**Hand-over after the site visit: robotic arc welding cell with a two-station positioner**

The customer welds steel frames and brackets in mixed batches. Today a welder waits while each job is clamped. They want one person to unload and load one station while the robot welds at the other. We expect to build 150 cells a year.

**Work**
- Up to 1,400 mm long and 900 mm across its turning circle.
- Up to 300 kg per station with its fixture, centre of mass up to 100 mm off the turning axis.
- Seams on all sides, welded in one clamping.
- Stations change over in 5 s or less.

**Welding**
- MIG/MAG up to 350 A, with wire from the plant's drums behind the cell.
- The wire must return to a taught seam within 0.5 mm.
- Nobody should have to go in to clean the nozzle.
- The robot's tool face must be ISO 9409-1-40-4-M6, as the customer stocks tooling for it. It carries 5 kg, centre of mass up to 120 mm in front of the face and 80 mm off its axis.

**Site**
- Floor space is 6.3 m deep, from the loading side to the back, by 4.1 m wide, with doors shut.
- The whole cell weighs no more than 3.5 t, the limit of the works' trailer.
- Lines are re-laid often. Robot, stations, controls and power source must keep their places relative to each other when the cell moves.
- The supply is 400 V three-phase, 22 kW.
- The air carries grinding dust and welding fume, so the controls need IP54.

**People**
- The loader must be shielded from arc light and spatter, and must not be reached by moving parts.
- Openings in the guards follow ISO 13857.

**Design reasoning**

## What the work asks of the drives

At 300 kg and 100 mm off axis, a station needs 300 × 9.81 × 0.1 = 294 N·m. With only one station loaded, the positioner also carries a tipping moment. The tool load's centre lies 205 mm ahead of the bend axis and 80 mm aside, a lever of 220 mm, so it loads the wrist with up to 5 × 9.81 × 0.22 = 10.8 N·m.

## Two stations and one arm in 4.1 m

| Choice | Alternative | Why it loses |
|---|---|---|
| Stations back to back on a half-turn table | Two fixed stations side by side | Each takes 1.4 m of work plus 0.55 m of head and tail. Two take 3.9 m, and 4.6 m with the controls |
| Walls inside the arm's reach, with monitored robot zones | Walls beyond reach | The torch reaches over 1.8 m, so the walls alone need 3.6 m, and 4.3 m with the controls |
| Table swings to and fro | Continuous turning | Welding current, motor power and resolver signals would all need rotary contacts at the centre |
| Open girder skid | 20 mm plate deck | 3.61 × 2.33 × 0.02 × 7,850 = 1.3 t before any ribs |
| Elbow driven by crank and rod | Motor at the elbow | Motor and main bearing alone add 10.3 kg, or 57 N·m at the shoulder |

The stations lie 540 mm either side of the index axis, with 1,600 mm between their faces. The 250 mm frame beam runs low between them, and its nearest corner leaves a turning circle of 1,000 mm.

The robot stands 1,640 mm behind the index axis. The ends of a 1,400 mm job lie about 1,300 mm from its waist. With the wrist 250 mm above the work axis it reaches about 1,370 mm, and the torch adds to that. Torch angles at the job's ends still need trying.

## Parking the arm over the screen

A steel screen between the stations turns with the table. Its top is at 1,950 mm. The riser puts the robot's foot at 925 mm, so the parked forearm lies at 2,120 mm and the nozzle clears the screen by about 90 mm. Without the 765 mm riser, the forearm would lie in the screen's path.

The screen passes the robot's front stop lug by only 22 mm. A two-channel position monitor therefore lets the table turn only with all six axes parked.

## Turning the table and the work

The index drive gives 5.4 × 253 × 0.85 = 1,160 N·m at 59°/s. I estimate the loaded table at 810 kg·m². It reaches speed in 0.7 s, so a half turn takes 180/59 + 0.7 = 3.8 s. At full speed it holds about 430 J, and each end buffer takes 500 J, which is enough only with the motor cut off. The controls must cut it if the table fails to slow, or the buffers must be larger.

Each station gives 5.4 × 81 × 0.85 = 370 N·m and turns ±180°. The tailstock idles in a self-aligning bearing, so the fixture must tie head to tail. Sprung collectors rated at 400 A carry the return current. Phenolic discs and insulating bushes keep it out of the bearings.

## What each robot axis needs and has

One gear train serves axes 1 to 3: 104/20 × 93/19 × 93/19 = 125 to 1. With a 4.2 N·m motor it gives 490 N·m at 120°/s.

| Axis | Needs | Has, rated |
|---|---|---|
| Waist | 350 N·m to reach speed in 0.3 s, at an estimated 50 kg·m² | 490 N·m |
| Shoulder | About 265 N·m at 70° (48 kg estimated at the elbow); two springs offset about 250 | 490 N·m |
| Elbow | About 105 N·m, before the feeder's counterweight | 490 N·m |
| Roll | 10.8 N·m, and under 10 reacted from bend and twist | 34 N·m |
| Bend | 13.2 N·m with the tool level and the load's centre to one side: 10.1 for the load, 0.5 for the wrist's own nose and 2.6 reacted from twist | 14 N·m |
| Twist | 3.9 N·m | 6 N·m |

The main pinion's flanks see 475 × √(4,710/(29 × 40) × 6.2/5.2) = 1,045 MPa at rated torque. The pinion is therefore case-hardened and runs on a cylindrical roller bearing at its loaded end. Crossed roller bearings take the tipping moments of the three main axes.

The roll motor sits behind the elbow, and the bend and twist motors beside the forearm's root. Belts and two concentric shafts drive bend and twist through the forearm. Feeder and roll motor partly balance the forearm.

## Pieces and processes at 150 cells a year

| Pieces | Material | Process and what it asks |
|---|---|---|
| Skid, riser, index housing, rotating frame | S235 | Mostly sawn or laser-cut, then welded. Riser top ground, drive seats machined after welding |
| Foot, gear carrier, lower arm, crank, rod | Ductile iron | Sand cast and milled, with draft and 3 mm of stock on most machined faces |
| Turntable, two gear cases | Cast iron | Sand cast. The waist is split in three so that a cutter reaches every seat |
| Elbow and wrist housings, gear and belt covers | Aluminium A356 | Sand cast, all but the belt cover with cores; milled |
| Main gears and shafts | 42CrMo4; last pinion 16MnCr5 | Turned, hobbed, hardened; bearing seats ground |
| Forearm | S355 | 88.9 × 3.2 tube welded to turned ends; wrist seat bored after welding |
| Wall panels, guard sheets, cabinets, screen sheets | DC01 | Laser-cut, and folded where they need rims |
| Panes | Polycarbonate | Routed from sheet |

This volume suits sand patterns, not casting dies. Motors, the positioner's reducers, the wrist motors' gearheads, bearings, power source, feeder, torch and safety devices are bought.

## Leads that live with the motion

Station leads rise through the index reducer's 50 mm bore. They are laid untwisted at mid-swing and take 90° each way. The robot harness passes up the waist, with 570 mm free to twist through ±170°.

Welding cable and wire conduit hang in a 2.5 m loop from a rear post to the feeder. I estimate that the furthest pose takes 2.1 m.

## Building and reaching it again

The skid is welded first. Index housing and riser bolt to the same two spines, and cabinets and power source bolt to the skid as well. Positioner, robot, torch service stand, walls, controls, front wings and console follow in that order.

The upper arm is built aside and hung on the lower arm. Jacking threads draw the main wheels off their pins. A switch on the foot frees one robot brake at a time. A rear door gives access.

## Keeping the loader out of it

A light curtain stands about 1.1 m in front of the table's sweep. The index brake gives 8 × 253 = 2,020 N·m and stops the table in about 0.4 s. A person moving at 1.6 m/s covers 0.65 m in that time, before the controls' reaction time and ISO 13855's allowance for reaching through. The curtain's resolution must be chosen so that both fit in the 0.45 m left.

## Check against the brief

| Target | Verdict |
|---|---|
| Load one station while the other welds | Not yet: there are two stations, each with its own drive and contactor, but the arc screening between them must be closed first |
| 1,400 mm long, 900 mm turning circle | Met: 1,600 and 1,000 mm |
| 300 kg, 100 mm off axis | Met on torque: 294 of 370 N·m. With one station loaded the index bearing also takes 300 × 9.81 × 0.64 = 1,880 N·m of tipping, still to be checked against its rating |
| All sides in one clamping | Turning met at ±180°; torch access to be tested |
| Changeover in 5 s | To be tested: the half turn takes 3.8 s by calculation, but the arm must park first, in the 1.2 s left. That move must be timed from the job's far end; if it takes longer, the index drive must be faster |
| 350 A | To be tested: source, torch and collectors are rated 400 A, but the 16 mm cable to the feeder also carries the gas, so its rating and all duty cycles are to be confirmed |
| Wire from drums behind the cell | To be tested: a guide on the rear post holds the conduit, but its way in past the rear panels is still to be tried, and they need a bushed opening for it |
| Return within 0.5 mm | **Missed**: waist backlash alone is about 1 mm at the wrist at full reach, and more at the wire |
| Nozzle cleaned without entry | To be tested: the service stand is near enough, but the torch's angles there are still to be tried |
| ISO tool face, 5 kg | 5 kg met on torque: in the worst pose bend needs 13.2 N·m and is rated for 14. The motor gives 0.64 × 64 = 41 N·m before losses. At 14 N·m the belt pulls 14/3.2/0.0215 = 203 N of 460, the mitre gears see 475 × √(437/(7 × 56.7) × 2) = 705 MPa, and the bearings behind them carry about 1.0 of 2.3 kN. The face has the standard's bolt pattern, but a screw head leaves only 4.7 mm of depth in its pilot bore, to be checked against the standard and tried with the stocked tooling; if it is too shallow, the screw must sit deeper |
| 6.3 × 4.1 m | Met: 5.7 × 3.7 m |
| 3.5 t | Estimated 3.0 t; to be weighed |
| Places kept when moved | Met by the common skid; fence and console are re-anchored. Lifting is to be tested, once the centre of mass over the forks is worked out |
| 400 V, 22 kW | About 17 kW at 350 A; to be measured |
| IP54 controls | Gaskets, grommets and a closed heat exchanger; to be tested |
| Arc light and spatter | **Missed**: gaps of 70 to 90 mm beside the screen let both through, and its lower edge is at 520 mm. Flexible welding-curtain strips on the walls and a fixed sheet on the skid must close these gaps and still let the table turn; to be tested with the arc lit |
| Loader not reached by moving parts | Stopping time and robot zones to be tested |
| ISO 13857 | Mesh slots met: 19 mm needs 120 mm and has over 140. Reaching the screen's top would need 600 mm over 2.0 m guards and 400 mm over 2.2 m ones, and the table passes much nearer, so wings and side walls rise to 2.4 m. The position monitor must still be set to keep the arm 600 mm from the 2.0 m rear panels and door and, above 2.0 m, 300 mm from the side walls. An 80 mm slot needs 850 mm, so sheets close the kick bars and leave only 20 mm under the wings and the left wall. **Missed** elsewhere: sheet, with grommets for the cables, must close the gaps under the right wall's panes (80 mm) and its sill (190 mm), where the forks also pass, under the rear beam's left end (100 mm), the corner panels (110 mm) and rear door (160 mm) and beside the corner panels |

The backlash follows from the play cut into the three meshes: (0.04/104 + 0.09/(69.75 × 5.2) + 0.09/(69.75 × 25.5)) × 1,440 = 1.0 mm. Approaching seams from one side hides part of it. The waist must get ground gears on closer centres, or a dearer preloaded reducer if those bind: with the wire at 1.8 m, the wrist may have only 0.5 × 1,440/1,800 = 0.4 mm, less what the other axes and the positioner's reducers add. The shoulder's train has the same play, and at 70° its springs leave only about 15 N·m to hold the flanks together, so it needs the same cure. The bend wheel's mesh alone can add 0.075/40 × 400 = 0.75 mm at the wire, so the wrist's gears must be sprung free of play.

Safety at the walls and the screen rests on the position monitor, and stays open until its performance level is shown. A full-speed overrun into the waist stop can dent the main bearing, which must then be inspected; a softer buffer must prevent this. In some poses the arm can touch its own foot or waist motor, and only the controller's work zones prevent that; the monitor must guard these poses too.

The model that follows has the taller guards and the sheets at the wings, kick bars and left wall, but not yet the other changes called for above. I won't release it before the guards and the arc screening are closed, nor before the waist, shoulder and wrist gears do what the brief asks.

design.py (build123d, millimetres) builds the pieces and their assembly, and ends with product, the parts list, where each made piece names the folder of its shop programs. Part 1 of 6:

FILE: design.py
"""Arc welding cell: a six-axis parallel-rod robot, a two-station positioner, guarding and controls on one skid."""
import functools
import math
from collections import defaultdict, namedtuple

from build123d import *


# ---- Skid and guarding: x along the screen, y toward the robot
DECK = 160  # top of the skid
GIRDER_W, GIRDER_H, GIRDER_FLANGE, GIRDER_WEB = 170, 140, 20, 12
SKID_LEFT, SKID_RIGHT, SKID_FRONT, SKID_REAR = -1480, 2130, -10, 2320
SKID_LOW, GIRDER_BACK = DECK - GIRDER_H, SKID_FRONT + GIRDER_W
FRONT_GIRDER_Y, SIDE_GIRDER_X = SKID_FRONT + GIRDER_W / 2, SKID_RIGHT - GIRDER_W / 2
FORK_POCKET, FORK_X, FORK_Y, WEB_SPLICE = (200, 80), 840, (700, 1560), 1480
SPINE_X, CROSS_Y, DUCT_X, DUCT_Y = 240, (1850, 2250), 545, (120, 2270)
DUCT_ENTRY_Y = (1810, 1850, 1890, 1730, 1770)
LEVELLER_X, REAR_LEVELLER_X, LEVELLER_WASHER_T = (-1290, -600, 600, 1950), (-1150, -SPINE_X, SPINE_X, 700, 1880), 4
KICK_X, KICK_LEG_X, KICK_Y, KICK_Z, KICK = (440, 1325), (465, 1060), 45, 420, 40
POST, POST_WALL, POST_FOOT = 60, 6, 12
POST_HOLE_Z = (400, 780, 1160, 1360, 1740, 2120)  # M6 in every face
FOOT_BOLT = 50
WALL_X, WALL_POST_Y, WALL_TOP, STILE_Y, SILL_Z, CREST_T = 1400, (20, 790, 2250), 2400, 1900, (190, 220), 3
PANEL_H, PANEL_T, PANEL_RIM, PANEL_Z, PANEL_SCREW = 960, 2, 30, 300, 380
FRONT_BAY, LONG_BAY = WALL_POST_Y[1] - WALL_POST_Y[0] - POST, WALL_POST_Y[2] - WALL_POST_Y[1] - POST
MIDDLE_BAY, END_BAY = STILE_Y - WALL_POST_Y[1] - POST, WALL_POST_Y[2] - STILE_Y - POST
WINDOW, WINDOW_Y, WINDOW_Z, WINDOW_LAP = (400, 300), 370, 1550, 25
PANE_T, RAIL_Z, RAIL_H, RAIL_SCREW = 5, 1280, 80, 200
FENCE_TOP, REAR_POST_X, REAR_Z, CORNER_ANGLE, CORNER_W = 2040, 555, 110, 40, 980
CORNER_START = (WALL_X + POST / 2, WALL_POST_Y[2] + 40)
CORNER_RUN = CORNER_START[0] - REAR_POST_X - 40
CORNER_LENGTH = CORNER_RUN / math.cos(math.radians(CORNER_ANGLE))
REAR_FACE = CORNER_START[1] + CORNER_RUN * math.tan(math.radians(CORNER_ANGLE))
CORNER_SCREW = (CORNER_W / 2 - 30, 190)
DOOR_W, DOOR_Z, DOOR_RAIL_PITCH, HANDLE_X, HANDLE_PITCH = 1036, 160, 890, 440, 120
INTERLOCK_Z = sum(POST_HOLE_Z[2:4]) / 2
ARMATURE, ARMATURE_AT, ARMATURE_PITCH = (46, 90, 30), (-490, INTERLOCK_Z - DOOR_Z - PANEL_H), 60
WING_POST_Y, WING_Z, WING_TUBE = (-2150, -1065), (130, 2400), 30
WING_BAY, WING_H, WING_SCREW_Z = WING_POST_Y[1] - WING_POST_Y[0] - POST, WING_Z[1] - WING_Z[0], (400, 1160, 2120)
MESH_WIRE, MESH_PITCH, MESH_COUNT = 3, (22, 100), (46, 23)  # slots of 19: ISO 13857 asks 120 to the hazard, and the screen passes at 150
CONSOLE_Y, CONSOLE_TUBE, CONSOLE_WALL, CONSOLE_H, BUTTON_BOX_Z, HOLDER_Z, PENDANT_SLOPE = -2335, 80, 5, 1540, 1420, 1235, 50
GUIDE_Z, GUIDE_T, GUIDE_EYES, GUIDE_SCREWS = 1950, 8, [(x, -175) for x in (-105, -60)], 28
BUTTON_BOX, WALL_BOX, WALL_BOX_AT = (100, 170, 90), (230, 350, 110), (30, -125)
STAND_AT, STAND_TUBE, STAND_TOP, STAND_BOLTS = (220, -650), 70, 235, (-190, -250)  # torch service stand, from the robot's foot
HOME_SWITCH_X, DOOR_STATION, DOOR_STATION_Z = -80, (56, 140, 60), 1080
STIFFENER_Y = (200, 930, 2260)

# ---- Controls
CABINET_AT, CABINET_W, CABINET_D, CABINET_T = (2075, 2000, 200), 720, 535, 2
DRIVE_H, CONTROL_H, STACK_GAP = 890, 610, 20
STACK_X, STACK_Y, LIFT_Y = 330, (75, 475), (75, 325)
CABINET_DOOR_W, CABINET_DOOR_D, BUMPER_H, STRIP_X, STRIP_W = 590, 25, 200, -295, 120
SWITCH_DROP, LOCK_X, TONGUE_Z = (130, 230, 330), -150, 28.5
CLINCH_HOLE, EARTH_BARREL = 6.4, (22, 0, 5.5)
BUMPER_FOLD = [(-1, 198), (-1, 172), (-55, 125), (-55, 35), (-2, 6)]
BUMPER_SCREWS = [(x, 188) for x in (-300, 0, 300)]
TRANSFORMER_Y, TRANSFORMER_FEET = 250, (280, 160)
COOLER, COOLER_AT, COOLER_PORT, COOLER_PORT_PITCH = (200, 390, 95), (240, 325), 100, 250
STACK_HOLE, STACK_HOLE_Y, GASKET_W, GASKET_T, DOOR_GAP = 80, 200, 10, 4, 3
# Units on the back wall of each cabinet: width, height, depth and places (x, z)
DRIVE_UNITS = {"Main drive unit": (340, 260, 210, [(-160, 680)]), "Axis drive unit": (75, 260, 210, [(90, 680), (180, 680), (270, 680)]), "Contactor unit": (200, 110, 120, [(-160, 420)]),
               "Axis contactor": (55, 110, 110, [(-20, 420), (50, 420), (120, 420)])}
CONTROL_UNITS = {"Main computer": (320, 220, 200, [(-160, 420)]), "Safety unit": (240, 160, 70, [(180, 440)]), "Axis computer": (240, 130, 60, [(-190, 150)]), "Power supply": (110, 130, 125, [(220, 150)]),
                 "Position monitor": (120, 130, 60, [(50, 190)])}
WELDER_AT, WELDER = (1720, 1330), (520, 230, 490)

# ---- Positioner: origin on the floor, on the index axis
INDEX_Y, INDEX_BASE_T, INDEX_COLUMN, INDEX_TOP, INDEX_PLATE_T, INDEX_FACE = 260, 15, 350, 425, 25, 480
INDEX_PILOT, INDEX_CASE_PCD, INDEX_OUT_PCD, INDEX_MOTOR_OFFSET = 300, 326, 170, 82
SKIM = 1  # what is milled off a weldment's seats after welding
INDEX_SEAT = INDEX_TOP - SKIM
DOG, DOG_R, DOG_Z, SWITCH_R, SWITCH_L, SWITCH_GAP = (120, 50), 240, 436, 195, 60, 2
INDEX_BUFFER, INDEX_BUFFER_R, INDEX_BUFFER_Z, BUFFER_BLOCK_T = 70, 265, 37, 40
INSULATION, INSULATOR_PILOT, BUSH_HOLE, BUSH_L, BUSH_FLANGE = 3, 60, 12, 6, 2
INDEX_CABLE_Y, INDEX_CABLE_Z = (-20, 20, 80, -110, -70), 195
BEAM, BEAM_WALL, BEAM_Z = 250, 16, 500
ARM_X, ARM_W, ARM_T, ARM_REACH, ARM_TOP, ARM_NOSE, ARM_HEEL = 850 + INSULATION, 170, 12, 660, 1180, 925, 175
STATION_Y, STATION_Z, SPAN = 540, 1030, 1600
STATION_PILOT, STATION_CASE_PCD, STATION_OUT_PCD, STATION_OUT_PILOT, STATION_PROUD = 160, 176, 100, 50, 22
FACEPLATE_D, FACEPLATE_T, FIXTURE_PCD, TAIL_BOLTS, COLLECTOR_R = 380, 20, 220, 83, 155
HOOD, HOOD_PILLARS, HOOD_VENT, TAIL_GUARD = (220, 240, 100), (170, 190), 32, (220, 165, 38)
HOOD_Z = ARM_TOP - HOOD[1] / 2
SCREEN_X, SCREEN_TUBE, SCREEN_WALL, SCREEN_LOW, HEADER_Z = 1295, 40, 5, 520, (1710, 1930)
SCREEN_SCREW_X, SCREEN_SCREW_Z, SCREEN_ROW = (-1100, -700, 0, 700, 1100), (580, 1100, 1450, 1680), 7

# ---- Robot: origin under the foot on axis 1, x forward
ROBOT_Y, ROBOT_Z, RISER_D, RISER_BASE_T, RISER_TOP_T = 1900, 925, 324, 20, 24.5
SHOULDER_X, SHOULDER_Z, LOWER_ARM, ELBOW_RISE, FOREARM, FLANGE_X, CRANK = 150, 475, 600, 120, 720, 85, 200
FOOT_R, FOOT_H, FOOT_REAR, FOOT_BOLTS, FOOT_LUG = 218, 132, -365, [(240, 0), (-215, 165), (-215, -165)], 28
FOOT_PLATE_SCREWS = [(y, z) for y in (-112, 112) for z in (22, 60, 98)]
BOARD, BOARD_AT, BOARD_HOLES, CONNECTOR_WALL = (100, 76), (-45, 60), (90, 66), -226
POWER_SOCKET, SIGNAL_SOCKET, FEEDER_SOCKET, BRAKE_RELEASE = (72, 42), (36, 84), (80, 88), (24, 34)
BOARD_LINK, BOARD_CELL, RESOLVER_SOCKETS = (32, -30), (-36, -25), [(37.5 - 15 * k, 25) for k in range(6)]
DRAFT, STOCK, CAST_FILLET, CLAMP_HOLE = math.tan(math.radians(1.5)), 3, 2.5, 6.6
# One three-stage spur train serves axes 1, 2 and 3: 104/20 x 93/19 x 93/19 = 125 to 1. z = 0 is the main bearing's inner face
MAIN_MODULE, MAIN_WHEEL, MAIN_PINION, STAGE_MODULE, STAGE_WHEEL, STAGE_PINION = 2, 104, 20, 1.5, 93, 19
MAIN_CENTRES, STAGE_CENTRES = MAIN_MODULE * (MAIN_WHEEL + MAIN_PINION) / 2, STAGE_MODULE * (STAGE_WHEEL + STAGE_PINION) / 2
STAGE_Z, STAGE_W, TRAIN_H, MOTOR_Z, CASE_BACK, CASE_BOSS, HUB_Z = (32, 49), 14, 66, 87, -22, -42, -43
RING_BORE, RING_D, RING_W, RING_INNER_PCD, RING_OUTER_PCD = 69, 170, 30, 90, 148
WHEEL_SEAT, WHEEL_KEY_FLOOR, WHEEL_WEB, WHEEL_TEETH_Z, HUB_PIN, HUB_PIN_L, LIGHTENING = 22, 7.5, 16, (2, 31), 10, 70, 25
MESH_RING_D, MESH_RING_L, MESH_THROW, MESH_PLAY = 178, 20, 0.12, 0.6  # the eccentric ring that pilots a main bearing
SEAL_BORE, SEAL_D, SEAL_W, SEAL_RAMP = 110, 130, 8, (2.5, 4.5)  # main oil seal, DIN 3760, and the ramp that opens its lip
BACKLASH = 0.06  # of a mesh on fixed centres, in modules: it takes 0.12 of error in the centres at module 1.5, and 0.1 at 1.25
SET_BACKLASH = 0.02  # of a mesh that an eccentric or a shim sets at its tightest place, in modules
PLUG_PITCH, SWITCH_PITCH = 1.5, 1  # M12 x 1.5 of DIN 908, and M12 x 1 of IEC 60947-5-2
# End stops of axes 1 to 3
WAIST_RANGE, ARM_RANGE, BUFFER_D, BUFFER_L, BUFFER_PIN, BUFFER_PIN_L = 170, 70, 36, 44, 32, 30
WAIST_STOP, WAIST_DOG_R, WAIST_DRAIN = (178, 0, 40), 196, (0, 2 - FOOT_R, 18)
BUFFER_BOSS = [(WAIST_STOP[0] - 10, 0, 30), *((FOOT_R - 34, y, 24) for y in (-24, 24))]  # circles round the boss that holds the buffer's shank
DOG_HEEL_ANGLES, LUG_WEB_ENDS = (158, 176, 194), ((117, 35), (150, -67))  # the waist dog's heel, and the web under the front shoulder lug (radius, angle)
PAD, PAD_PLATE, PAD_PITCH, SHOULDER_PAD_T, CRANK_PAD_T = (50, 32), 4, 28, 29, 14
ARM_DOG_X, ARM_DOG_Y, ARM_DOG_RISE, SHOULDER_PAD_Z = (-28, 36), 102, 125, -41  # the dog on the lower arm's far side
CRANK_PAD_RISE, CRANK_PAD_Y, ARM_FACES, ARM_SLOPES = 105, 35, (-40.9, 60.3), (1, 4)  # where the crank's pads meet the lower arm's rear and front
# The harness rises free on axis 1, and arches over to a clamp on the shoulder gear case
HARNESS_TIE_Z, HARNESS_ARCH_Z, HARNESS_CLAMP, CLAMP_H, CLAMP_PITCH = 45, 385, (30, 225), 44, 36
MOTOR_FLANGE, MOTOR_PCD, MOTOR_PILOT = 115, 130, 80
WAIST_TRAIN_Z, SHOULDER_TRAIN_Y = 69, 128
WAIST_MOTOR, WAIST_MOTOR_TURN, WAIST_LAY_R, SHOULDER_MOTOR, SHOULDER_PINION_ANGLE = (-152, 55), 15, 125, (-162, -140), 262
CARRIER_R, CARRIER_SCREWS, CARRIER_DOWELS = 135, (-24, 0, 24, 190, 206), (-12, 222)
PEDESTAL_SCREWS, PEDESTAL_DOWELS, PEDESTAL_Y = (38, 87, 136), (58, 116), 126
PEDESTAL_DROP = SHOULDER_Z - WAIST_TRAIN_Z - MOTOR_Z
HUB_Y = SHOULDER_TRAIN_Y + HUB_Z
# Lower arm: height, rear, front, far side, near side
ARM_ROWS = [(0, -42, 46, -63, 52), (100, -42, 61, -66, 54), (200, -41, 64, -66, 56), (300, -39, 62, -65, 60), (400, -35, 57, -64, 63), (500, -36, 50, -63, 63), (600, -42, 44, -62, 62)]
EAR_Y, FORK_GAP, STUB_PCD, ARM_WINDOWS, ARM_CLAMP_Z = 66, 39, 54, (140, 300), (85, 490)
CRANK_Y, CRANK_MARK, LEVER_T, ROD_Y, ROD_D = 60, 156, 24, 36, 26
LEVER_W, LEVER_H, LEVER_KNEE = 56, 42, (-125, -96)  # the elbow housing's lever: 33 MPa at the drive's peak, 65 at the ends of its range
PIN_D, EYE_BORE, EYE_W, EYE_RING_W, EYE_BALL = 25, 42, 20, 16, 35.5  # spherical plain bearing GE 25 UK
LINK_GAP, EYE_FLOAT, EYE_RELIEF = CRANK_Y - ROD_Y - EYE_W / 2, 0.5, (-59, 191)
SPRING_RISE, SPRING_Y, SPRING_D, SPRING_WIRE, SPRING_COILS, SPRING_FREE = 155, 148, 42, 6, 58, 433
SPOOL_D, SPOOL_ROOT, SPOOL_L, SPOOL_GROOVE, SPOOL_Z, SPOOL_BEARING_W = 34, 29, 14, 6.4, 15, 5
SPOOL_SEAT_Y, SPOOL_AXLE_L = SPRING_Y - SPOOL_Z - SPOOL_L / 2, SPOOL_Z + SPOOL_L + 0.2
HOOK_REACH = (SPOOL_ROOT + SPRING_WIRE) / 2  # from a spool's axis to the middle of the wire that lies in its groove
SPRING_FITTED = LOWER_ARM - SPRING_RISE + 2 * HOOK_REACH
# Upper arm: origin on axis 4 above the elbow
HOUSING_NOSE, BELT_FLOOR, BELT_SPLIT, BELT_COVER, GEARHEAD_SEAT = 120, -51, -70, -104, -43
ROLL_MODULE, ROLL_WHEEL, ROLL_PINION = 1.5, 66, 22
ROLL_CENTRES = ROLL_MODULE * (ROLL_WHEEL + ROLL_PINION) / 2
BELT_CENTRES, BELT_ANGLES, BELT_PITCH, BELT_W, SMALL_PULLEY, LARGE_PULLEYS = (121.5, 115.5), (156, 190), 5, 12, 27, (54, 36)  # belts AT5-450 of axis 5 and AT5-390 of axis 6
SHIELD_T, SHIELD_SCREWS = 2, [(33, 56), (-33, 56), (-43, -47)]
ROLLERS, ROLLER_D, ROLLER_L, ROLLER_THROW = ((75, 24), (75, 19)), 24, 34, 2  # along and across the line of the pulleys
GEARHEAD_PCD, GEARHEAD_L, GEARHEAD_RATIO, WRIST_MOTOR_PCD = 52, 85, 20, 70
TUBE_D, TUBE_WALL, TUBE_X, SOCKET_END, SOCKET_D, SOCKET_BORE, SOCKET_SCREW_X = 88.9, 3.2, (135, 550), 595, 95, 82, 582
BRACKET_W, BRACKET_TOP, BRACKET_L, BRACKET_T = 124, 112, 296, 3
BRACKET_SCREWS, FEEDER_X, FEEDER_FEET = [(y, z) for y in (-44, 44) for z in (-22, 22)], -255, (250, 70)
# Wrist: origin at its centre. Axis 5: gearhead 20 x belt 2 x spur 1.6 = 64 to 1; axis 6: 20 x 4/3 x 1.6 x bevel 1.5 = 64 to 1
WRIST_MODULE, WRIST_WHEEL, WRIST_PINION, MITRE_MODULE, LARGE_MITRE, SMALL_MITRE = 1.25, 64, 40, 1.5, 30, 16
WRIST_CENTRES = WRIST_MODULE * (WRIST_WHEEL + WRIST_PINION) / 2
BEVEL_PINION, CROWN_WHEEL, BEVEL_PINION_Z, CROWN_Z, SMALL_MITRE_Z = 16, 24, (12.2, 19.5), (8.2, 20), (8.5, 16)  # teeth, and front and back from the apex
THRUST_BUSH_Z, END_FLOAT = (16.05, 32.05), 0.1
FLANGE_BEARING_Z, FLANGE_BEARING_W, FLANGE_PRELOAD, CAP_GAP = (24, 48), 12, 0.02, 0.2
TILT_FLAT, TILT_D, TILT_NOSE, NOSE_PCD, WRIST_FLOOR, WRIST_SIDE, CARTRIDGE_PCD, TRUNNION_PCD = 26, 60, 62, 51, 40, 54, 60, 16
CARTRIDGE_FLANGE, SHIM, EAR_SHOULDER, RETAINER_T, RETAINER_PCD, TRUNNION_SEAT, TRUNNION_HEAD = 37, 0.5, 33, 2.5, 47, 24.5, 44
CARTRIDGE_SEAT, WRIST_GEAR_Z = CARTRIDGE_FLANGE - SHIM, (WRIST_FLOOR + 3, WRIST_SIDE - 1)
WRIST_COVER_SCREWS = [(33, 32), (33, -32), (-35, 41), (-35, -41), (-94, 29), (-94, -29)]
APEX_X, DRIVE_PIN_R = FOREARM - WRIST_CENTRES, 8.5
TOOL_PCD, TOOL_BORE, TOOL_D = 40, 25, 50  # ISO 9409-1-40-4-M6
SENSOR_L, SENSOR_PCD, TORCH_SLOPE, HOLDER_KNEE, HOLDER_LEG, HOLDER_T = 60, 58, 26, 55, 70, 5
TIGHT, SHRINK, SLIP = 0.012, 0.04, 0.04  # on the diameter: interference of a bearing seat (k5, N7) and of a shrink fit (H6/s5), and play of a pilot
PINION_SHRINK = 0.06  # H6/x5, joined degreased: the stage wheel on a pinion shaft carries the reversing peak torque by friction
DIAMOND_PLAY = 0.02  # across the lands of a diamond pin (H7/f7)
LEAD_IN = 0.8  # chamfer at the mouth of a bored seat

S235, DC01, C45, GEAR_STEEL, IRON, CAST_ALUMINIUM = "mild steel S235", "steel DC01", "steel C45", "case-hardening steel 16MnCr5", "cast iron", "aluminium A356"
SHAFT_STEEL = "alloy steel 42CrMo4"
BLACK, SKID_GREY, LIGHT_GREY, SMOKED = "#232323 paint", "#3c3c3c paint", "#d8d8d8 paint", "clear dark grey"
ROBOT_ORANGE, DEEP_ORANGE, FRAME_ORANGE = "#f5a623 paint", "#e88410 paint", "#e06e2c paint"

X, Y, Z = Vector(1, 0, 0), Vector(0, 1, 0), Vector(0, 0, 1)
ORIGIN = Vector(0, 0, 0)
BASE = (Align.CENTER, Align.CENTER, Align.MIN)
SIDES = (-1, 1)
PITCH = {3: 0.5, 4: 0.7, 5: 0.8, 6: 1, 8: 1.25, 10: 1.5, 12: 1.75, 16: 2, 18: 1, 20: 2.5}

# ======== The list of pieces ========
PIECES, MAKERS = {}, {}
Cut = namedtuple("Cut", "kind at way d depth over pitch")
features = defaultdict(list)  # of the piece in hand: its stock, turned profile, teeth and cuts


def listed(name, entry):
    """Enters a piece in the list of pieces. Its shape is built once, and keeps its features for the shop."""
    def register(build):
        @functools.cache
        @functools.wraps(build)
        def piece():
            features.clear()
            part = build()
            part.features, part.entry, part.label = dict(features), entry, name
            tapped = [c for c in features["cuts"] if c.kind in ("tap", "blind tap")]
            if tapped and "bought" in entry:
                entry["threads"] = entry.get("threads", []) + [thread(False, c.d, c.at, c.at - c.way * c.depth) for c in tapped]
            return part
        PIECES[name], MAKERS[name] = entry, piece
        return piece
    return register


def made(name, material, finish, **more):
    return listed(name, {"folder": name.lower().replace(" ", "_"), "material": material, "finish": finish, **more})


def bought(name, sold_as, material, finish, grams, **more):
    return listed(name, {"bought": sold_as, "material": material, "finish": finish, "grams": grams, **more})


def thread(male, d, start, end, pitch=None):
    return {"male": male, "d": d, "pitch": pitch or PITCH[d], "from": tuple(start), "to": tuple(end)}


# ======== Geometry ========
def seat(at, z=Z, x=None):
    return Location(Plane(origin=at, z_dir=z, x_dir=x))


def polar(r, angle, centre=(0, 0)):
    return centre[0] + r * math.cos(math.radians(angle)), centre[1] + r * math.sin(math.radians(angle))


def circle(d, count, z=0, start=0, centre=(0, 0)):
    return [(*polar(d / 2, start + 360 * k / count, centre), z) for k in range(count)]


def corners(w, h, z=0, centre=(0, 0)):
    return [(centre[0] + i * w / 2, centre[1] + j * h / 2, z) for i in SIDES for j in SIDES]


def within(frame, points):
    return [(frame * Pos(Vector(p))).position for p in points]


def heading(a, b):
    return math.degrees(math.atan2(b[1] - a[1], b[0] - a[0]))


def meeting(a, ra, b, rb, side):
    """The point ra from a and rb from b, left (1) or right (-1) of the line from a to b."""
    apart = math.dist(a, b)
    return polar(ra, heading(a, b) + side * math.degrees(math.acos((ra ** 2 + apart ** 2 - rb ** 2) / (2 * ra * apart))), a)


def hull(circles, grow=0.0):
    """The face inside a belt round circles (x, y, r), which are given in order."""
    ring = list(zip(circles, circles[1:] + circles[:1]))
    if sum(a[0] * b[1] - a[1] * b[0] for a, b in ring) < -1e-6:
        return hull(circles[::-1], grow)
    normals = [heading(a, b) - math.degrees(math.acos((a[2] - b[2]) / math.dist(a[:2], b[:2]))) for a, b in ring]
    edges = []
    for k, (a, b) in enumerate(ring):
        sweep_angle = (normals[k] - normals[k - 1]) % 360
        edges.append(Edge.make_three_point_arc(*(polar(a[2] + grow, normals[k - 1] + sweep_angle * f, a) for f in (0, 0.5, 1))))
        edges.append(Edge.make_line(polar(a[2] + grow, normals[k], a), polar(b[2] + grow, normals[k], b)))
    return Face(Wire(edges))


def gear_flank(module, teeth, tip, backlash):
    """Radius and half the tooth's angle, from root to tip, for a 20 degree involute."""
    r, pressure = module * teeth / 2, math.radians(20)
    base, root = r * math.cos(pressure), r - 1.25 * module

    def half(radius):
        roll = math.acos(min(base / radius, 1))
        return math.degrees((math.pi - backlash) * module / (4 * r) + math.tan(pressure) - pressure - math.tan(roll) + roll)
    return [(radius, half(radius)) for radius in [root] + [base] * (base > root + 0.05) + [r, r + tip * module]]


def gear_face(module, teeth, tip=1.0, backlash=BACKLASH):
    """A spur gear's outline, with a tooth on +x."""
    flank, edges = gear_flank(module, teeth, tip, backlash), []
    for k in range(teeth):
        rise, fall = ([polar(r, 360 * k / teeth + side * a) for r, a in flank] for side in SIDES)
        edges += [Edge.make_three_point_arc(*rise[-3:]), Edge.make_line(rise[-1], fall[-1]), Edge.make_three_point_arc(*fall[-3:])]
        edges += [Edge.make_line(*points[:2]) for points in (rise, fall) if len(flank) == 4]
        edges.append(Edge.make_line(fall[0], polar(flank[0][0], 360 * (k + 1) / teeth - flank[0][1])))
    return Face(Wire(edges))


def meshed(a, teeth_a, turn_a, b, teeth_b):
    """How far the gear at b is turned to mesh with the one at a."""
    line = heading(a, b)
    return line + 180 + 180 / teeth_b - (turn_a - line) * teeth_a / teeth_b


# ======== Features; each works on the BuildPart that is open ========
def block(x, y, z, radius=0, along=Axis.Z, mode=Mode.ADD):
    solid = Solid.make_box(abs(x[1] - x[0]), abs(y[1] - y[0]), abs(z[1] - z[0]), Plane((min(x), min(y), min(z))))
    add(solid.fillet(radius, solid.edges().filter_by(along) if along else solid.edges()) if radius else solid, mode=mode)


def across(size, middle=0):
    return middle - size / 2, middle + size / 2


def boss(points, way, d, length, mode=Mode.ADD):
    with Locations(*[seat(p, way) for p in points]):
        Cylinder(d / 2, length, align=BASE, mode=mode)


def prism(points, amount, plane=Plane.XY, radius=0, mode=Mode.ADD):
    with BuildSketch(plane) as outline:
        Polygon(*points, align=None)
        if radius:
            fillet(outline.vertices(), radius)
    extrude(outline.sketch, amount, dir=plane.z_dir, mode=mode)


def plate(w, h, t, radius=3):
    block(across(w), across(h), (0, t), radius)


def drafted(circles, z0, z1, plane=Plane.XY, edge=0, mode=Mode.ADD):
    """A cast body round circles: full size at z1, larger by the draft toward z0, its far edge rounded."""
    def level(z, grow):
        x, y, r = circles[0]
        return plane.offset(z) * (hull(circles, grow) if len(circles) > 1 else Face(Wire.make_circle(r + grow, Plane((x, y, 0))))).outer_wire()
    solid = Solid.make_loft([level(z0, DRAFT * abs(z1 - z0)), level(z1, 0)], ruled=True)
    if edge:
        solid = solid.fillet(edge, solid.faces().sort_by(Axis(plane.origin, plane.z_dir * (z1 - z0)))[-1].edges())
    add(solid, mode=mode)


def blend(part):
    """Rounds the inside corners of a casting."""
    faces, hollow = defaultdict(list), []
    for face in part.faces():
        for edge in face.edges():
            faces[edge].append(face)
    for edge, (first, second) in (row for row in faces.items() if len(row[1]) == 2):
        middle = edge.position_at(0.5)
        a, b = first.normal_at(middle), second.normal_at(middle)
        hollow += [edge] * (a.get_angle(b) > 30 and part.is_inside(middle + (a - b).normalized() * 0.1))
    fillet(hollow, CAST_FILLET)


def roofed(x0, x1):
    """Trims a casting that parts on y = 0, so that its ends have draft."""
    fall = 300 * math.tan(math.radians(1.2))
    prism([(x0, 0), (x0 + fall, -300), (x1 - fall, -300), (x1, 0), (x1 - fall, 300), (x0 + fall, 300)], 600, Plane.XY.offset(-300), mode=Mode.INTERSECT)


def spun(points, frame=Location(), mode=Mode.ADD):
    """Revolves an outline of (radius, z) about z."""
    outline = Face(Wire.make_polygon([(r, 0, z) for r, z in points]))
    add(frame * Solid.revolve(outline, 360, Axis.Z), mode=mode)


def turned(outside, bore=(), edge=0.5, ramps=None):
    """A stepped round piece along z, from rows (diameter, from, to); its outer corners have lead-in chamfers. ramps: the two legs of a longer one, by its corner (radius, z)."""
    inner = [(d / 2, z) for d, *ends in bore for z in ends] or [(0, outside[0][1]), (0, outside[-1][2])]
    points = [Vector(d / 2, z) for d, *ends in outside for z in ends] + [Vector(p) for p in inner[::-1]]
    profile = []
    for before, here, after in zip(points[-1:] + points, points, points[1:] + points[:1]):
        come, go = here - before, after - here
        size = min(edge, 0.4 * come.length, 0.4 * go.length)
        broken = here.X > 0 and come.cross(go).Z > 0 and size >= 0.15
        back, on = (ramps or {}).get((here.X, here.Y), (size, size))
        profile += [here - come.normalized() * back, here + go.normalized() * on] if broken else [here]
    features["profile"] = [(p.X, p.Y) for p in profile]
    spun(features["profile"])


def groove(d, z0, z1, outside):
    features["grooves"].append((d, z0, z1, outside))
    spun([(d / 2, z0), (outside / 2, z0), (outside / 2, z1), (d / 2, z1)], mode=Mode.SUBTRACT)


def cove(d, z, width):
    """A round-bottomed groove, d at its root."""
    features["coves"].append((d, z, width))
    with Locations(Z * z):
        Torus((d + width) / 2, width / 2, mode=Mode.SUBTRACT)


def hobbed(module, teeth, z0, z1, backlash=BACKLASH):
    features["teeth"].append((module, teeth, z0, z1, backlash * module / 2))
    gaps = Face(Wire.make_circle(module * (teeth / 2 + 2)), [gear_face(module, teeth, 1.1, backlash).outer_wire()])
    extrude(Pos(0, 0, z0) * gaps, z1 - z0, dir=Z, mode=Mode.SUBTRACT)


def keyway(width, reach, z0, z1):
    features["keyways"].append((width, reach, z0, z1))
    block((0, reach), across(width), (z0, z1), mode=Mode.SUBTRACT)


def keyseat(width, floor, z0, z1):
    """A seat for a DIN 6885 A key, on +x."""
    features["keyseats"].append((width, floor, z0, z1))
    slot = hull([(0, z0 + width / 2, width / 2), (0, z1 - width / 2, width / 2)])
    extrude(Plane.YZ.offset(floor) * slot, width, dir=X, mode=Mode.SUBTRACT)


def flat(height, z0, z1):
    features["flats"].append((height, z0, z1))
    block((height, height + 5), across(30), (z0, z1), mode=Mode.SUBTRACT)


def length_of(kind, axis, w, h, wall, start, end):
    """A sawn length of flat bar ("rect"), hollow section ("box") or round tube."""
    plane = {"X": Plane.YZ, "Y": Plane.ZX, "Z": Plane.XY}[axis]
    with BuildSketch(plane.offset(start)) as section:
        if kind == "tube":
            Circle(w / 2)
            Circle(w / 2 - wall, mode=Mode.SUBTRACT)
        elif kind == "box":
            RectangleRounded(w, h, 2 * wall)
            RectangleRounded(w - 2 * wall, h - 2 * wall, wall, mode=Mode.SUBTRACT)
        else:
            Rectangle(w, h)
    extrude(section.sketch, end - start)
    features["stock"] = [kind, axis, w, h, wall, start, end]


def folded(points, t, length, plane=Plane.XY, inside=1.0):
    """Sheet folded along a middle line, with an inside radius of so many thicknesses, and extruded."""
    line = [Vector(p) for p in points]
    ways = [(b - a).normalized() for a, b in zip(line, line[1:])]
    sides, radii = {}, []
    for side in SIDES:
        sides[side] = []
        for p, come, go in zip(line, ways[:1] + ways, ways + ways[-1:]):
            sides[side].append(p + Z.cross(come + go) * (side * t / 2 / (1 + come.dot(go))))
            if abs(bend := come.cross(go).Z) > 1e-6:
                radii.append((sides[side][-1], t * (inside if bend * side > 0 else inside + 1)))
    face = Face(Wire.make_polygon(sides[-1] + sides[1][::-1]))
    for corner, radius in radii:
        face = face.fillet_2d(radius, [face.vertices().sort_by_distance(corner)[0]])
    extrude(plane * face, length, dir=plane.z_dir)


def tray(w, h, rim, t):
    """A panel on z = 0 with four rims folded up."""
    for span, run, x, normal in ((w, h, X, -Y), (h, w, Y, X)):
        half, fold = (span - t) / 2, run - 4 * t
        folded([(-half, rim), (-half, t / 2), (half, t / 2), (half, rim)], t, fold, Plane(normal * (-fold / 2), x, normal))


def lead_in(depth):
    return min(LEAD_IN, depth / 4)


def cut(kind, points, way, d, depth, over=0, pitch=None):
    """Round cuts from a face that looks along way, through what stands over it.
    drill, tap, sink (for ISO 10642) and ream go through; blind tap, dowel and mark end in the drill's point; bore (H7, with a lead-in), pocket and face have flat floors; a spigot is left standing."""
    pitch = pitch or PITCH.get(d, 0)
    r, core = d / 2, (d - pitch) / 2
    if kind == "blind tap":
        drilled = depth + 2 * pitch
        outline = [(r, over), (r, -depth), (core, -depth), (core, -drilled), (0, -drilled - 0.6 * core)]
    elif kind in ("dowel", "mark"):
        outline = [(r, over), (r, -depth), (0, -depth - 0.6 * r)]
    elif kind == "bore":
        outline = [(r + lead_in(depth), 0), (r, -lead_in(depth)), (r, -depth), (0, -depth)]
    elif kind == "spigot":
        outline = [(r + 12, 1), (r + 12, -depth), (r, -depth), (r, 0), (0, 0)]
    elif kind == "sink":
        head, clear = 1.12 * d, {3: 1.7, 5: 2.75}[d]
        outline = [(head + 1, 1), (clear, clear - head), (clear, -depth), (0, -depth)]
    else:
        outline = [(r, over), (r, -depth), (0, -depth)]
    tool = Solid.revolve(Face(Wire.make_polygon([(a, 0, b) for a, b in [(0, outline[0][1]), *outline]])), 360, Axis.Z)
    add([seat(p, way) * tool for p in points], mode=Mode.SUBTRACT)
    features["cuts"] += [Cut(kind, Vector(p), Vector(way), d, depth, over, pitch) for p in points]


def zero_mark(at, way):
    """One of the two dots that stand in line at an axis's zero, where its turn counter is set"""
    cut("mark", [at], Vector(way), 3, 1, 1.5)


# ======== Robot: main gear trains ========
# They are oiled for life. Covers, motor flanges, hub rings and the screws that reach the oil are set in liquid sealant, which isn't drawn
def waist_shafts():
    """Pinion shaft, lay shaft and motor of axis 1."""
    lay = meeting((0, 0), WAIST_LAY_R, WAIST_MOTOR, STAGE_CENTRES, -1)
    return meeting((0, 0), MAIN_CENTRES, lay, STAGE_CENTRES, -1), lay, WAIST_MOTOR


def shoulder_shafts(hand):
    """The same for axis 2 (hand 1) and its mirror image, axis 3 (hand -1)."""
    pinion = polar(MAIN_CENTRES, SHOULDER_PINION_ANGLE)
    return [(x, hand * y) for x, y in (pinion, meeting(pinion, STAGE_CENTRES, SHOULDER_MOTOR, STAGE_CENTRES, 1), SHOULDER_MOTOR)]


def hub_screws(z):
    return circle(RING_INNER_PCD, 6, z, 30)


def hub_pins(z):
    """Three spring pins back up the screws' grip through wheel, bearing ring, hub ring and link. They give to the holes' errors of place, and each bears 35 kN against 7.4 at 1000 N m."""
    return circle(RING_INNER_PCD, 3, z)


def stop_faces(rise, faces, pad, slopes=(0, 0)):
    """Where the pads stand that the lower arm meets at the rear and the front end of its swing. Seen from the side, about the shoulder; y runs along the arm."""
    return [Rot(0, 0, -side * ARM_RANGE) * Pos(x, rise) * Rot(0, 0, -slope) * Pos(side * pad, 0) for side, x, slope in zip(SIDES, faces, slopes)]


SHOULDER_STOPS, CRANK_STOPS = stop_faces(ARM_DOG_RISE, ARM_DOG_X, SHOULDER_PAD_T), stop_faces(CRANK_PAD_RISE, ARM_FACES, CRANK_PAD_T, ARM_SLOPES)
PAD_DRAFT = DRAFT * PAD[1] / 2


def stop_lugs(faces, back):
    """The circles round each of the two cast lugs; back: those behind the pad's seat."""
    front = [(6 + PAD_DRAFT, y) for y in (back[-1][1], PAD[0] / 2 - 2)]
    return [[(p.X, p.Y, 6) for p in within(face, [(side * x, y) for x, y in front + back])] for side, face in zip(SIDES, faces)]


def pad_seats(faces, z, pull):
    """They lean with the lugs' draft."""
    return [face * seat(Z * z, (-side, 0, pull * DRAFT), Y) for side, face in zip(SIDES, faces)]


SHOULDER_PADS = pad_seats(SHOULDER_STOPS, SHOULDER_PAD_Z, -1)
CRANK_PADS = [Plane.XZ.location * place for place in pad_seats(CRANK_STOPS, -CRANK_PAD_Y, 1)]


def pad_holes(places):
    for place in places:
        cut("blind tap", within(place, circle(PAD_PITCH, 2)), Plane(place).z_dir, 5, 11)


def case_outline(hand, wall):
    pinion, lay, motor = shoulder_shafts(hand)
    return [(0, 0, 110 + wall), (*motor, 63 + wall), (*lay, 73 + wall), (*pinion, 73 + wall)]


def case_rim(hand, z):
    """The cover's screws and its two dowels."""
    main, motor, lay, pinion = case_outline(hand, 9)
    spots = [(main, -20), (main, 35), (main, 88), (main, 140), (motor, 155), (motor, 200), (lay, 262), (pinion, 308), (main, 10), (lay, 288)]
    points = [(*polar(c[2], hand * angle, c), z) for c, angle in spots]
    return points[:-2], points[-2:]


def case_drain(hand):
    """The cover's drain plug, at the bottom of the oil."""
    return Vector(*polar(64, hand * 240, shoulder_shafts(hand)[1]), TRAIN_H + 15)


def case_wall(hand, z0, z1):
    """The outside of a gear case or its cover, with a boss for each screw and dowel."""
    drafted(case_outline(hand, 6.5), z0, z1)
    for x, y, _ in sum(case_rim(hand, 0), []):
        drafted([(x, y, 8)], z0, z1)


def bearing_bosses(shafts):
    """Bosses of the main bearing and the two shafts, and the cast hole through the first."""
    drafted([(0, 0, 96)], CASE_BACK, 0)
    for x, y in shafts[:2]:
        drafted([(x, y, 32)] + [(0.68 * x, 0.68 * y, 44)] * (math.hypot(x, y) < 130), CASE_BACK, 0)
    spun([(0, -50), (61, -50), (60, CASE_BACK), (80, CASE_BACK), (81, 1), (0, 1)], mode=Mode.SUBTRACT)


def shaft_seats(shafts, z, way, end_play=0):
    """Seats for two bearings 20 x 47 x 14, relieved under their inner rings. With end play they are H7, and the cover slides on by hand."""
    cut("bore", [(*s, z) for s in shafts[:2]], way, 47 if end_play else 47 - TIGHT, 14 + end_play)
    cut("pocket", [(*s, z) for s in shafts[:2]], way, 39, 15)


def mesh_ring_seat(shafts):
    """The ring's throw lies across the line of the main mesh, so that turning it opens or closes the mesh."""
    return Rot(0, 0, heading((0, 0), shafts[0]) + 90) * Pos(-MESH_THROW, 0)


def train_seats(shafts):
    cut("pocket", [ORIGIN], Z, RING_D + MESH_PLAY, RING_W)
    cut("bore", [mesh_ring_seat(shafts).position], Z, MESH_RING_D, MESH_RING_L)
    cut("pocket", [(0, 0, CASE_BOSS)], -Z, SEAL_D - 5, 1 - CASE_BOSS - RING_W)
    cut("bore", [(0, 0, CASE_BOSS)], -Z, SEAL_D, SEAL_W)  # the seal goes in from outside, and stops on a shoulder 4 short of the bearing
    cut("tap", circle(RING_OUTER_PCD, 6, -RING_W), Z, 8, -CASE_BOSS - RING_W)
    shaft_seats(shafts, 0, Z)


def motor_seat(motor, turn=0):
    cut("bore", [(*motor, MOTOR_Z)], Z, MOTOR_PILOT, 6)
    cut("pocket", [(*motor, TRAIN_H)], -Z, MOTOR_PILOT - 4, MOTOR_Z - TRAIN_H - 5)
    cut("blind tap", circle(MOTOR_PCD, 4, MOTOR_Z, 45 + turn, motor), Z, 8, 15)


@functools.cache
def foot_skin():
    with BuildPart() as skin:
        drafted([(0, 0, FOOT_R - 3)], -STOCK, FOOT_H + STOCK)
        drafted([(-150, 108, 12), (FOOT_REAR + 2, 116, 4), (FOOT_REAR + 2, -116, 4), (-150, -108, 12)], -STOCK, 120, edge=3)
        for x, y in FOOT_BOLTS:
            drafted([(x, y, 23), (0.7 * x, 0.6 * y, 58)], -STOCK, FOOT_LUG + 2, edge=4)
        spun([(0, 20), (100, 20), (196, 12), (202.5, 18), (206, 140), (0, 140)], mode=Mode.SUBTRACT)  # oil bath; its floor carries the hub
        drafted([(0, 0, 57)], 5, WAIST_TRAIN_Z + HUB_Z + STOCK)
        drafted([(-40, 20, 3), (-215, 20, 3), (-215, -20, 3), (-40, -20, 3)], 5, 24)  # roof of the cable way
        drafted(BUFFER_BOSS, 5, WAIST_STOP[2] + STOCK)
        blend(skin.part)
    return skin.part


@functools.cache
def foot_core():
    """The connector room, and the cable way from it to the middle."""
    with BuildPart() as core:
        block((FOOT_REAR - 25, CONNECTOR_WALL), across(208), (10, 108), 8, Axis.X)
        block((-270, 0), across(30), (-STOCK, 17))
        drafted([(0, 0, 24)], -STOCK, 50)
    return core.part


@made("Foot", "ductile iron", ROBOT_ORANGE)
def make_foot():
    hub = WAIST_TRAIN_Z + HUB_Z
    with BuildPart() as foot:
        add(foot_skin())
        add(foot_core(), mode=Mode.SUBTRACT)
        cut("face", [ORIGIN], -Z, 900, 0, STOCK)
        cut("face", [(0, 0, FOOT_H)], Z, 460, 0, STOCK)
        cut("face", [(FOOT_REAR, 0, 60)], -X, 320, 0, 7)
        cut("pocket", [(0, 0, FOOT_H)], Z, 420, 5)  # face seal
        cut("pocket", [(0, 0, hub)], Z, 122, 0, STOCK)
        cut("bore", [(0, 0, hub)], Z, 60, 4)
        cut("blind tap", hub_screws(hub), Z, 8, 18)
        cut("mark", hub_pins(hub), Z, HUB_PIN, 12)
        cut("pocket", [WAIST_STOP], Z, BUFFER_D + 6, 0, STOCK)
        cut("bore", [WAIST_STOP], Z, BUFFER_PIN, BUFFER_PIN_L + 1)
        cut("pocket", [WAIST_DRAIN], -Y, 20, 0, STOCK)
        cut("tap", [WAIST_DRAIN], -Y, 12, 20, pitch=PLUG_PITCH)
        zero_mark((FOOT_R - 3, 0, FOOT_H - 10), X)
        cut("pocket", [(*p, FOOT_LUG) for p in FOOT_BOLTS], Z, 32, 0, 2)
        cut("drill", [(*p, FOOT_LUG) for p in FOOT_BOLTS], Z, 17.5, FOOT_LUG)
        cut("blind tap", [(FOOT_REAR, *p) for p in FOOT_PLATE_SCREWS], -X, 6, 12)
    return foot.part


@functools.cache
def carrier_skin():
    posts = sorted(CARRIER_SCREWS + CARRIER_DOWELS)
    with BuildPart() as skin:
        drafted([(0, 0, 156)], CASE_BACK, -13)
        drafted([(0, 0, 95)], CASE_BACK, CASE_BOSS - STOCK)
        for angles in (posts[:3], posts[3:4], posts[4:]):
            drafted([(*polar(CARRIER_R, angle), 13) for angle in angles], -15, TRAIN_H + STOCK)
        wall = (222, 254, 286, 312, 336), (24, 54)  # open where the stage wheels run
        for run in wall:
            for a, b in zip(run, run[1:]):
                drafted([(*polar(CARRIER_R, a), 4), (*polar(CARRIER_R, b), 4.5)], -15, TRAIN_H + STOCK)
        blend(skin.part)
        drafted([(-CARRIER_R - 6, 0, 18), (10 - WAIST_DOG_R, 0, 10)], CASE_BACK, 14, edge=2)  # the dog that meets the buffer
        drafted([(*polar(CARRIER_R + 5, angle), 14) for angle in DOG_HEEL_ANGLES], -15, 18, edge=2)  # its heel, which joins it to the next post
        bearing_bosses(waist_shafts())
    return skin.part


@made("Gear carrier", "ductile iron", "grey paint")
def make_gear_carrier():
    with BuildPart() as carrier:
        add(carrier_skin())
        cut("face", [(0, 0, CASE_BOSS)], -Z, 220, 0, STOCK)
        cut("face", [(0, 0, TRAIN_H)], Z, 340, 0, STOCK)
        train_seats(waist_shafts())
        cut("drill", circle(224, 3, CASE_BACK, 45), -Z, CLAMP_HOLE, 9)  # they also drain the oil
        cut("blind tap", [(*polar(CARRIER_R, a), TRAIN_H) for a in CARRIER_SCREWS], Z, 12, 24)
        cut("dowel", [(*polar(CARRIER_R, a), TRAIN_H) for a in CARRIER_DOWELS], Z, 6, 12)
    return carrier.part


@functools.cache
def turntable_skin():
    with BuildPart() as skin:
        drafted([(0, 0, FOOT_R - 1)], TRAIN_H - STOCK, MOTOR_Z + STOCK, edge=12)
        drafted([(x, y, 14) for x, y, _ in circle(MOTOR_PCD, 4, 0, 45 + WAIST_MOTOR_TURN, WAIST_MOTOR)], TRAIN_H - STOCK, MOTOR_Z + STOCK)
        for hole in ((0, 0, 26), (*WAIST_MOTOR, 35)):
            drafted([hole], MOTOR_Z + 5, TRAIN_H - 5, mode=Mode.SUBTRACT)
    return skin.part


@made("Turntable", IRON, ROBOT_ORANGE)
def make_turntable():  # the waist is three castings, bolted and dowelled, so that a cutter reaches every seat
    thick = MOTOR_Z - TRAIN_H
    case_screws = [(x, s * PEDESTAL_Y, TRAIN_H) for x in PEDESTAL_SCREWS for s in SIDES]
    with BuildPart() as table:
        add(turntable_skin())
        cut("face", [(0, 0, MOTOR_Z)], Z, 520, 0, STOCK)
        cut("face", [(0, 0, TRAIN_H)], -Z, 520, 0, STOCK)
        cut("bore", [(0, 0, MOTOR_Z)], Z, 72, 8)  # shaft seal 50 x 72
        cut("pocket", [(0, 0, TRAIN_H)], -Z, 60, thick - 7)
        shaft_seats(waist_shafts(), TRAIN_H, -Z, 0.3)
        motor_seat(WAIST_MOTOR, WAIST_MOTOR_TURN)
        cut("drill", [(*polar(CARRIER_R, a), TRAIN_H) for a in CARRIER_SCREWS] + case_screws, -Z, 13.5, thick)
        cut("pocket", case_screws, -Z, 20, 12)
        cut("ream", [(*polar(CARRIER_R, a), TRAIN_H) for a in CARRIER_DOWELS] + [(x, s * PEDESTAL_Y, TRAIN_H) for x in PEDESTAL_DOWELS for s in SIDES], -Z, 6, thick)
        cut("tap", [(-90, -150, TRAIN_H)], -Z, 12, thick, pitch=PLUG_PITCH)  # oil filler
        zero_mark((FOOT_R - 0.5, 0, TRAIN_H + 5), X)
    return table.part


SPRING_LUG_Z, STOP_LUG_Z = SPOOL_SEAT_Y - SHOULDER_TRAIN_Y, SHOULDER_PAD_Z - PAD[1] / 2


@functools.cache
def gear_case_skin(hand):
    sole = -hand * (PEDESTAL_DROP + 2 - 4)
    lugs = stop_lugs(SHOULDER_STOPS, [(20, PAD[0] / 2 - 2), (46, -40), (40, -68)]) * (hand > 0)
    with BuildPart() as skin:
        case_wall(hand, CASE_BACK, TRAIN_H + STOCK)
        drafted([(-150, sole, 4), (-2, sole, 4), (20, -hand * 150, 20), (-175, -hand * 160, 20)], CASE_BACK, 18, edge=3)  # pedestal
        drafted([(0, 0, 95)], CASE_BACK, CASE_BOSS - STOCK)
        if lugs:  # a web carries the front lug's tip, which stands out beyond the wall
            upper, lower = ((*polar(*end), 4) for end in LUG_WEB_ENDS)
            drafted([upper, *lugs[-1][1:3], lower], CASE_BACK, 0, edge=2)
        drafted(case_outline(hand, 0), TRAIN_H + 5, -13, edge=4, mode=Mode.SUBTRACT)
        bearing_bosses(shoulder_shafts(hand))
        blend(skin.part)
        drafted([(-18, hand * 118, 6), (18, hand * 118, 6), (0, hand * SPRING_RISE, 16)], CASE_BACK, SPRING_LUG_Z + 2)  # spring lug
        for lug in lugs:
            drafted(lug, CASE_BACK, STOP_LUG_Z, edge=2)
    return skin.part


def gear_case(hand):
    screws, dowels = case_rim(hand, TRAIN_H)
    down, sole, row = Y * -hand, -hand * PEDESTAL_DROP, PEDESTAL_Y - SHOULDER_TRAIN_Y
    with BuildPart() as case:
        add(gear_case_skin(hand))
        cut("pocket", [(0, 0, CASE_BOSS)], -Z, 194, 0, CASE_BOSS - STOP_LUG_Z)
        cut("face", [(0, 0, TRAIN_H)], Z, 620, 0, STOCK)
        train_seats(shoulder_shafts(hand))
        cut("blind tap", screws, Z, 6, 13)
        cut("dowel", dowels, Z, 6, 12)
        cut("pocket", [(0, hand * SPRING_RISE, SPRING_LUG_Z)], Z, 36, 0, 2)
        cut("tap", [(0, hand * SPRING_RISE, CASE_BACK)], -Z, 10, SPRING_LUG_Z - CASE_BACK)
        cut("drill", [(x, sole + hand * 42, CASE_BACK) for x in (-135, -20)], -Z, CLAMP_HOLE, 40)  # clamping holes
        cut("face", [(-76, sole, row)], down, 200, 0, 4)
        cut("blind tap", [(x - SHOULDER_X, sole, row) for x in PEDESTAL_SCREWS], down, 12, 25)
        cut("dowel", [(x - SHOULDER_X, sole, row) for x in PEDESTAL_DOWELS], down, 6, 12)
        if hand > 0:
            pad_holes(SHOULDER_PADS)
            cut("blind tap", circle(CLAMP_PITCH, 2, CASE_BACK, 0, (HARNESS_CLAMP[0] - SHOULDER_X, HARNESS_CLAMP[1] - SHOULDER_Z)), -Z, 6, 13)
            zero_mark((0, SPRING_RISE + 16, CASE_BACK + 5), Y)
        else:
            zero_mark((*polar(95, -CRANK_MARK), CASE_BOSS + 5), polar(1, -CRANK_MARK))
    return case.part


@made("Shoulder gear case", IRON, ROBOT_ORANGE)
def make_shoulder_gear_case():
    return gear_case(1)


@made("Crank gear case", IRON, ROBOT_ORANGE)
def make_crank_gear_case():
    return gear_case(-1)

@functools.cache
def gear_cover_skin(hand):
    pinion, lay, motor = shoulder_shafts(hand)
    with BuildPart() as skin:
        case_wall(hand, TRAIN_H - STOCK, TRAIN_H + 11)
        drafted([(*motor, 76), (*lay, 52), (*pinion, 36)], TRAIN_H - STOCK, MOTOR_Z - 1, edge=5)
        drafted([(*motor, 74)], TRAIN_H, MOTOR_Z + STOCK)
        blend(skin.part)
        spun([(0, TRAIN_H), (106, TRAIN_H), (105, TRAIN_H + 12), (86, TRAIN_H + 24), (30, TRAIN_H + 28), (0, TRAIN_H + 28)])  # crown over the main wheel
        drain = case_drain(hand)
        drafted([(drain.X, drain.Y, 13)], TRAIN_H, drain.Z + 2)
        drafted([(*motor, 35)], MOTOR_Z + 5, TRAIN_H - 5, mode=Mode.SUBTRACT)
    return skin.part


def gear_cover_core():
    return revolved([(0, TRAIN_H - 25), (86, TRAIN_H - 25), (88, TRAIN_H - STOCK), (76, TRAIN_H + 13), (0, TRAIN_H + 14)])


def gear_cover(hand):
    screws, dowels = case_rim(hand, TRAIN_H)
    shafts = shoulder_shafts(hand)
    with BuildPart() as cover:
        add(gear_cover_skin(hand))
        add(gear_cover_core(), mode=Mode.SUBTRACT)
        cut("pocket", [(*shafts[2], MOTOR_Z)], Z, 154, 0, STOCK)
        cut("pocket", case_rim(hand, TRAIN_H + 10)[0], Z, 12, 0, 14)
        cut("pocket", [(0, 0, TRAIN_H + 27)], Z, 24, 0, 1)
        cut("tap", [(0, 0, TRAIN_H + 27)], Z, 12, 14, pitch=PLUG_PITCH)  # oil level plug
        cut("pocket", [case_drain(hand)], Z, 28, 0, 7)
        cut("tap", [case_drain(hand)], Z, 12, case_drain(hand).Z - TRAIN_H, pitch=PLUG_PITCH)
        cut("face", [(0, 0, TRAIN_H)], -Z, 620, 0, STOCK)
        shaft_seats(shafts, TRAIN_H, -Z, 0.3)
        motor_seat(shafts[2])
        cut("drill", screws, -Z, 6.6, 10)
        cut("ream", dowels, -Z, 6, 11)
    return cover.part


@made("Shoulder gear cover", CAST_ALUMINIUM, ROBOT_ORANGE)
def make_shoulder_gear_cover():
    return gear_cover(1)


@made("Crank gear cover", CAST_ALUMINIUM, ROBOT_ORANGE)
def make_crank_gear_cover():
    return gear_cover(-1)


@made("Main wheel", SHAFT_STEEL, "steel")
def make_main_wheel():  # its flanks bear 1050 MPa at the rated torque and 1490 at the peak
    low, high = WHEEL_TEETH_Z
    with BuildPart() as wheel:
        turned([(RING_BORE - SLIP, -4, 0), (112, 0, low), (MAIN_MODULE * (MAIN_WHEEL + 2), low, high)], [(50, -4, WHEEL_WEB), (180, WHEEL_WEB, high)])
        cut("drill", hub_screws(WHEEL_WEB), Z, 9, WHEEL_WEB)
        cut("drill", hub_pins(WHEEL_WEB), Z, HUB_PIN, WHEEL_WEB)
        cut("tap", circle(RING_INNER_PCD, 3, WHEEL_WEB, 60), Z, 8, WHEEL_WEB)  # jacking screws lift it off the pins, which then stand free to be drawn
        cut("drill", circle(RING_OUTER_PCD, 12, WHEEL_WEB), Z, LIGHTENING, WHEEL_WEB - low)  # a key reaches the main bearing's screws through these
        hobbed(MAIN_MODULE, MAIN_WHEEL, low, high, SET_BACKLASH)
    return wheel.part


@made("Hub ring", C45, "steel")
def make_hub_ring():  # the main seal runs on it, behind a ramp of 30 degrees
    with BuildPart() as ring:
        turned([(60 - SLIP, HUB_Z - 3, HUB_Z), (SEAL_BORE, HUB_Z, -RING_W), (RING_BORE - SLIP, -RING_W, 4 - RING_W)], [(50, HUB_Z - 3, 4 - RING_W)], ramps={(SEAL_BORE / 2, HUB_Z): SEAL_RAMP})
        cut("drill", hub_screws(-RING_W), Z, 9, -HUB_Z - RING_W)
        cut("drill", hub_pins(-RING_W), Z, HUB_PIN, -HUB_Z - RING_W)
    return ring.part


@made("Mesh ring", C45, "ground steel")
def make_mesh_ring():  # takes the main bearing's 25 kN into the housing at 7 MPa. It is turned to set the backlash, and bonded so
    with BuildPart() as ring:
        turned([(MESH_RING_D - SLIP, -MESH_RING_L, 0)], [(RING_D - 0.4, -MESH_RING_L, 0)], 0.6)
        boss([X * MESH_THROW], -Z, RING_D, MESH_RING_L, Mode.SUBTRACT)
        cut("mark", circle((MESH_RING_D + RING_D) / 2, 2, 0, 90), Z, 2, 4)  # for a pin spanner
    return ring.part


def wheel_seat(z, shrink=SHRINK):
    """A stage wheel is shrunk on and keyed; the upper bearing's seat follows."""
    step = z + STAGE_W - 0.5
    return (WHEEL_SEAT + shrink, z, step), (20 + TIGHT, step, TRAIN_H + 14)


@made("Pinion shaft", GEAR_STEEL, "steel")
def make_pinion_shaft():  # case-hardened, for 1500 MPa without end
    wheel = STAGE_Z[0]
    with BuildPart() as shaft:
        turned([(20 + TIGHT, -14, 0), (25, 0, 1), (MAIN_MODULE * (MAIN_PINION + 2), 1, wheel - 1), (25, wheel - 1, wheel), *wheel_seat(wheel, PINION_SHRINK)])
        hobbed(MAIN_MODULE, MAIN_PINION, 1, wheel - 1, SET_BACKLASH)
        keyseat(6, WHEEL_KEY_FLOOR, wheel + 0.5, wheel + 12.5)
    return shaft.part


@made("Lay shaft", SHAFT_STEEL, "steel")
def make_lay_shaft():
    wheel = STAGE_Z[1]
    with BuildPart() as shaft:
        turned([(20 + TIGHT, -14, 0), (24.5, 0, 30), (STAGE_MODULE * (STAGE_PINION + 2), 30, wheel - 1), (24.5, wheel - 1, wheel), *wheel_seat(wheel)])
        hobbed(STAGE_MODULE, STAGE_PINION, 30, wheel - 1)
        keyseat(6, WHEEL_KEY_FLOOR, wheel + 0.5, wheel + 12.5)
    return shaft.part


@made("Stage wheel", SHAFT_STEEL, "steel")
def make_stage_wheel():
    with BuildPart() as wheel:
        turned([(STAGE_MODULE * (STAGE_WHEEL + 2), 0, STAGE_W)], [(WHEEL_SEAT, 0, STAGE_W)])
        keyway(6, WHEEL_SEAT / 2 + 2.8, 0, STAGE_W)
        cut("drill", circle(90, 8), -Z, LIGHTENING, STAGE_W)
        hobbed(STAGE_MODULE, STAGE_WHEEL, 0, STAGE_W)
    return wheel.part


def sleeve(outside, bore, length):
    with BuildPart() as ring:
        turned([(outside, 0, length)], [(bore, 0, length)], 0.3)
    return ring.part


@made("Long spacer", C45, "steel")
def make_long_spacer():
    return sleeve(25, 20.2, TRAIN_H - STAGE_Z[0] - STAGE_W)


@made("Short spacer", C45, "steel")
def make_short_spacer():
    return sleeve(25, 20.2, TRAIN_H - STAGE_Z[1] - STAGE_W)


@made("Cable sleeve", C45, "steel")
def make_cable_sleeve():  # keeps the harness out of the oil
    with BuildPart() as tube:
        turned([(50 + 3 * TIGHT, 0, 16), (54, 16, 20), (50, 20, MOTOR_Z + 4)], [(42, 0, MOTOR_Z + 4)], 1)
    return tube.part


# ======== Robot: lower arm, crank, rod and springs ========
SIDE_VIEW = Plane.XZ  # its z is the robot's -y


def arm_section(z, rear, front, far, near, inset=0):
    """Both halves lean in from the parting at y = 0."""
    rear, front, far, near = rear + inset, front - inset, far + inset, near - inset
    lean = 60 * DRAFT * 1.2
    face = Face(Wire.make_polygon([(rear, 0, z), (rear + lean, far, z), (front - lean, far, z), (front, 0, z), (front - lean, near, z), (rear + lean, near, z)]))
    return face.fillet_2d(18 - inset, [v for v in face.vertices() if abs(v.Y) > 1])


def eye_relief(wall):
    """A hollow in the rear corner, into which the rod's eye moves while the crank's pad gives."""
    x, z = EYE_RELIEF
    drafted([(x, z, 28 + wall), (x, z + 55, 16 + wall)], -EAR_Y, EYE_W / 2 + 3 + wall - ROD_Y, SIDE_VIEW, 3, Mode.SUBTRACT)
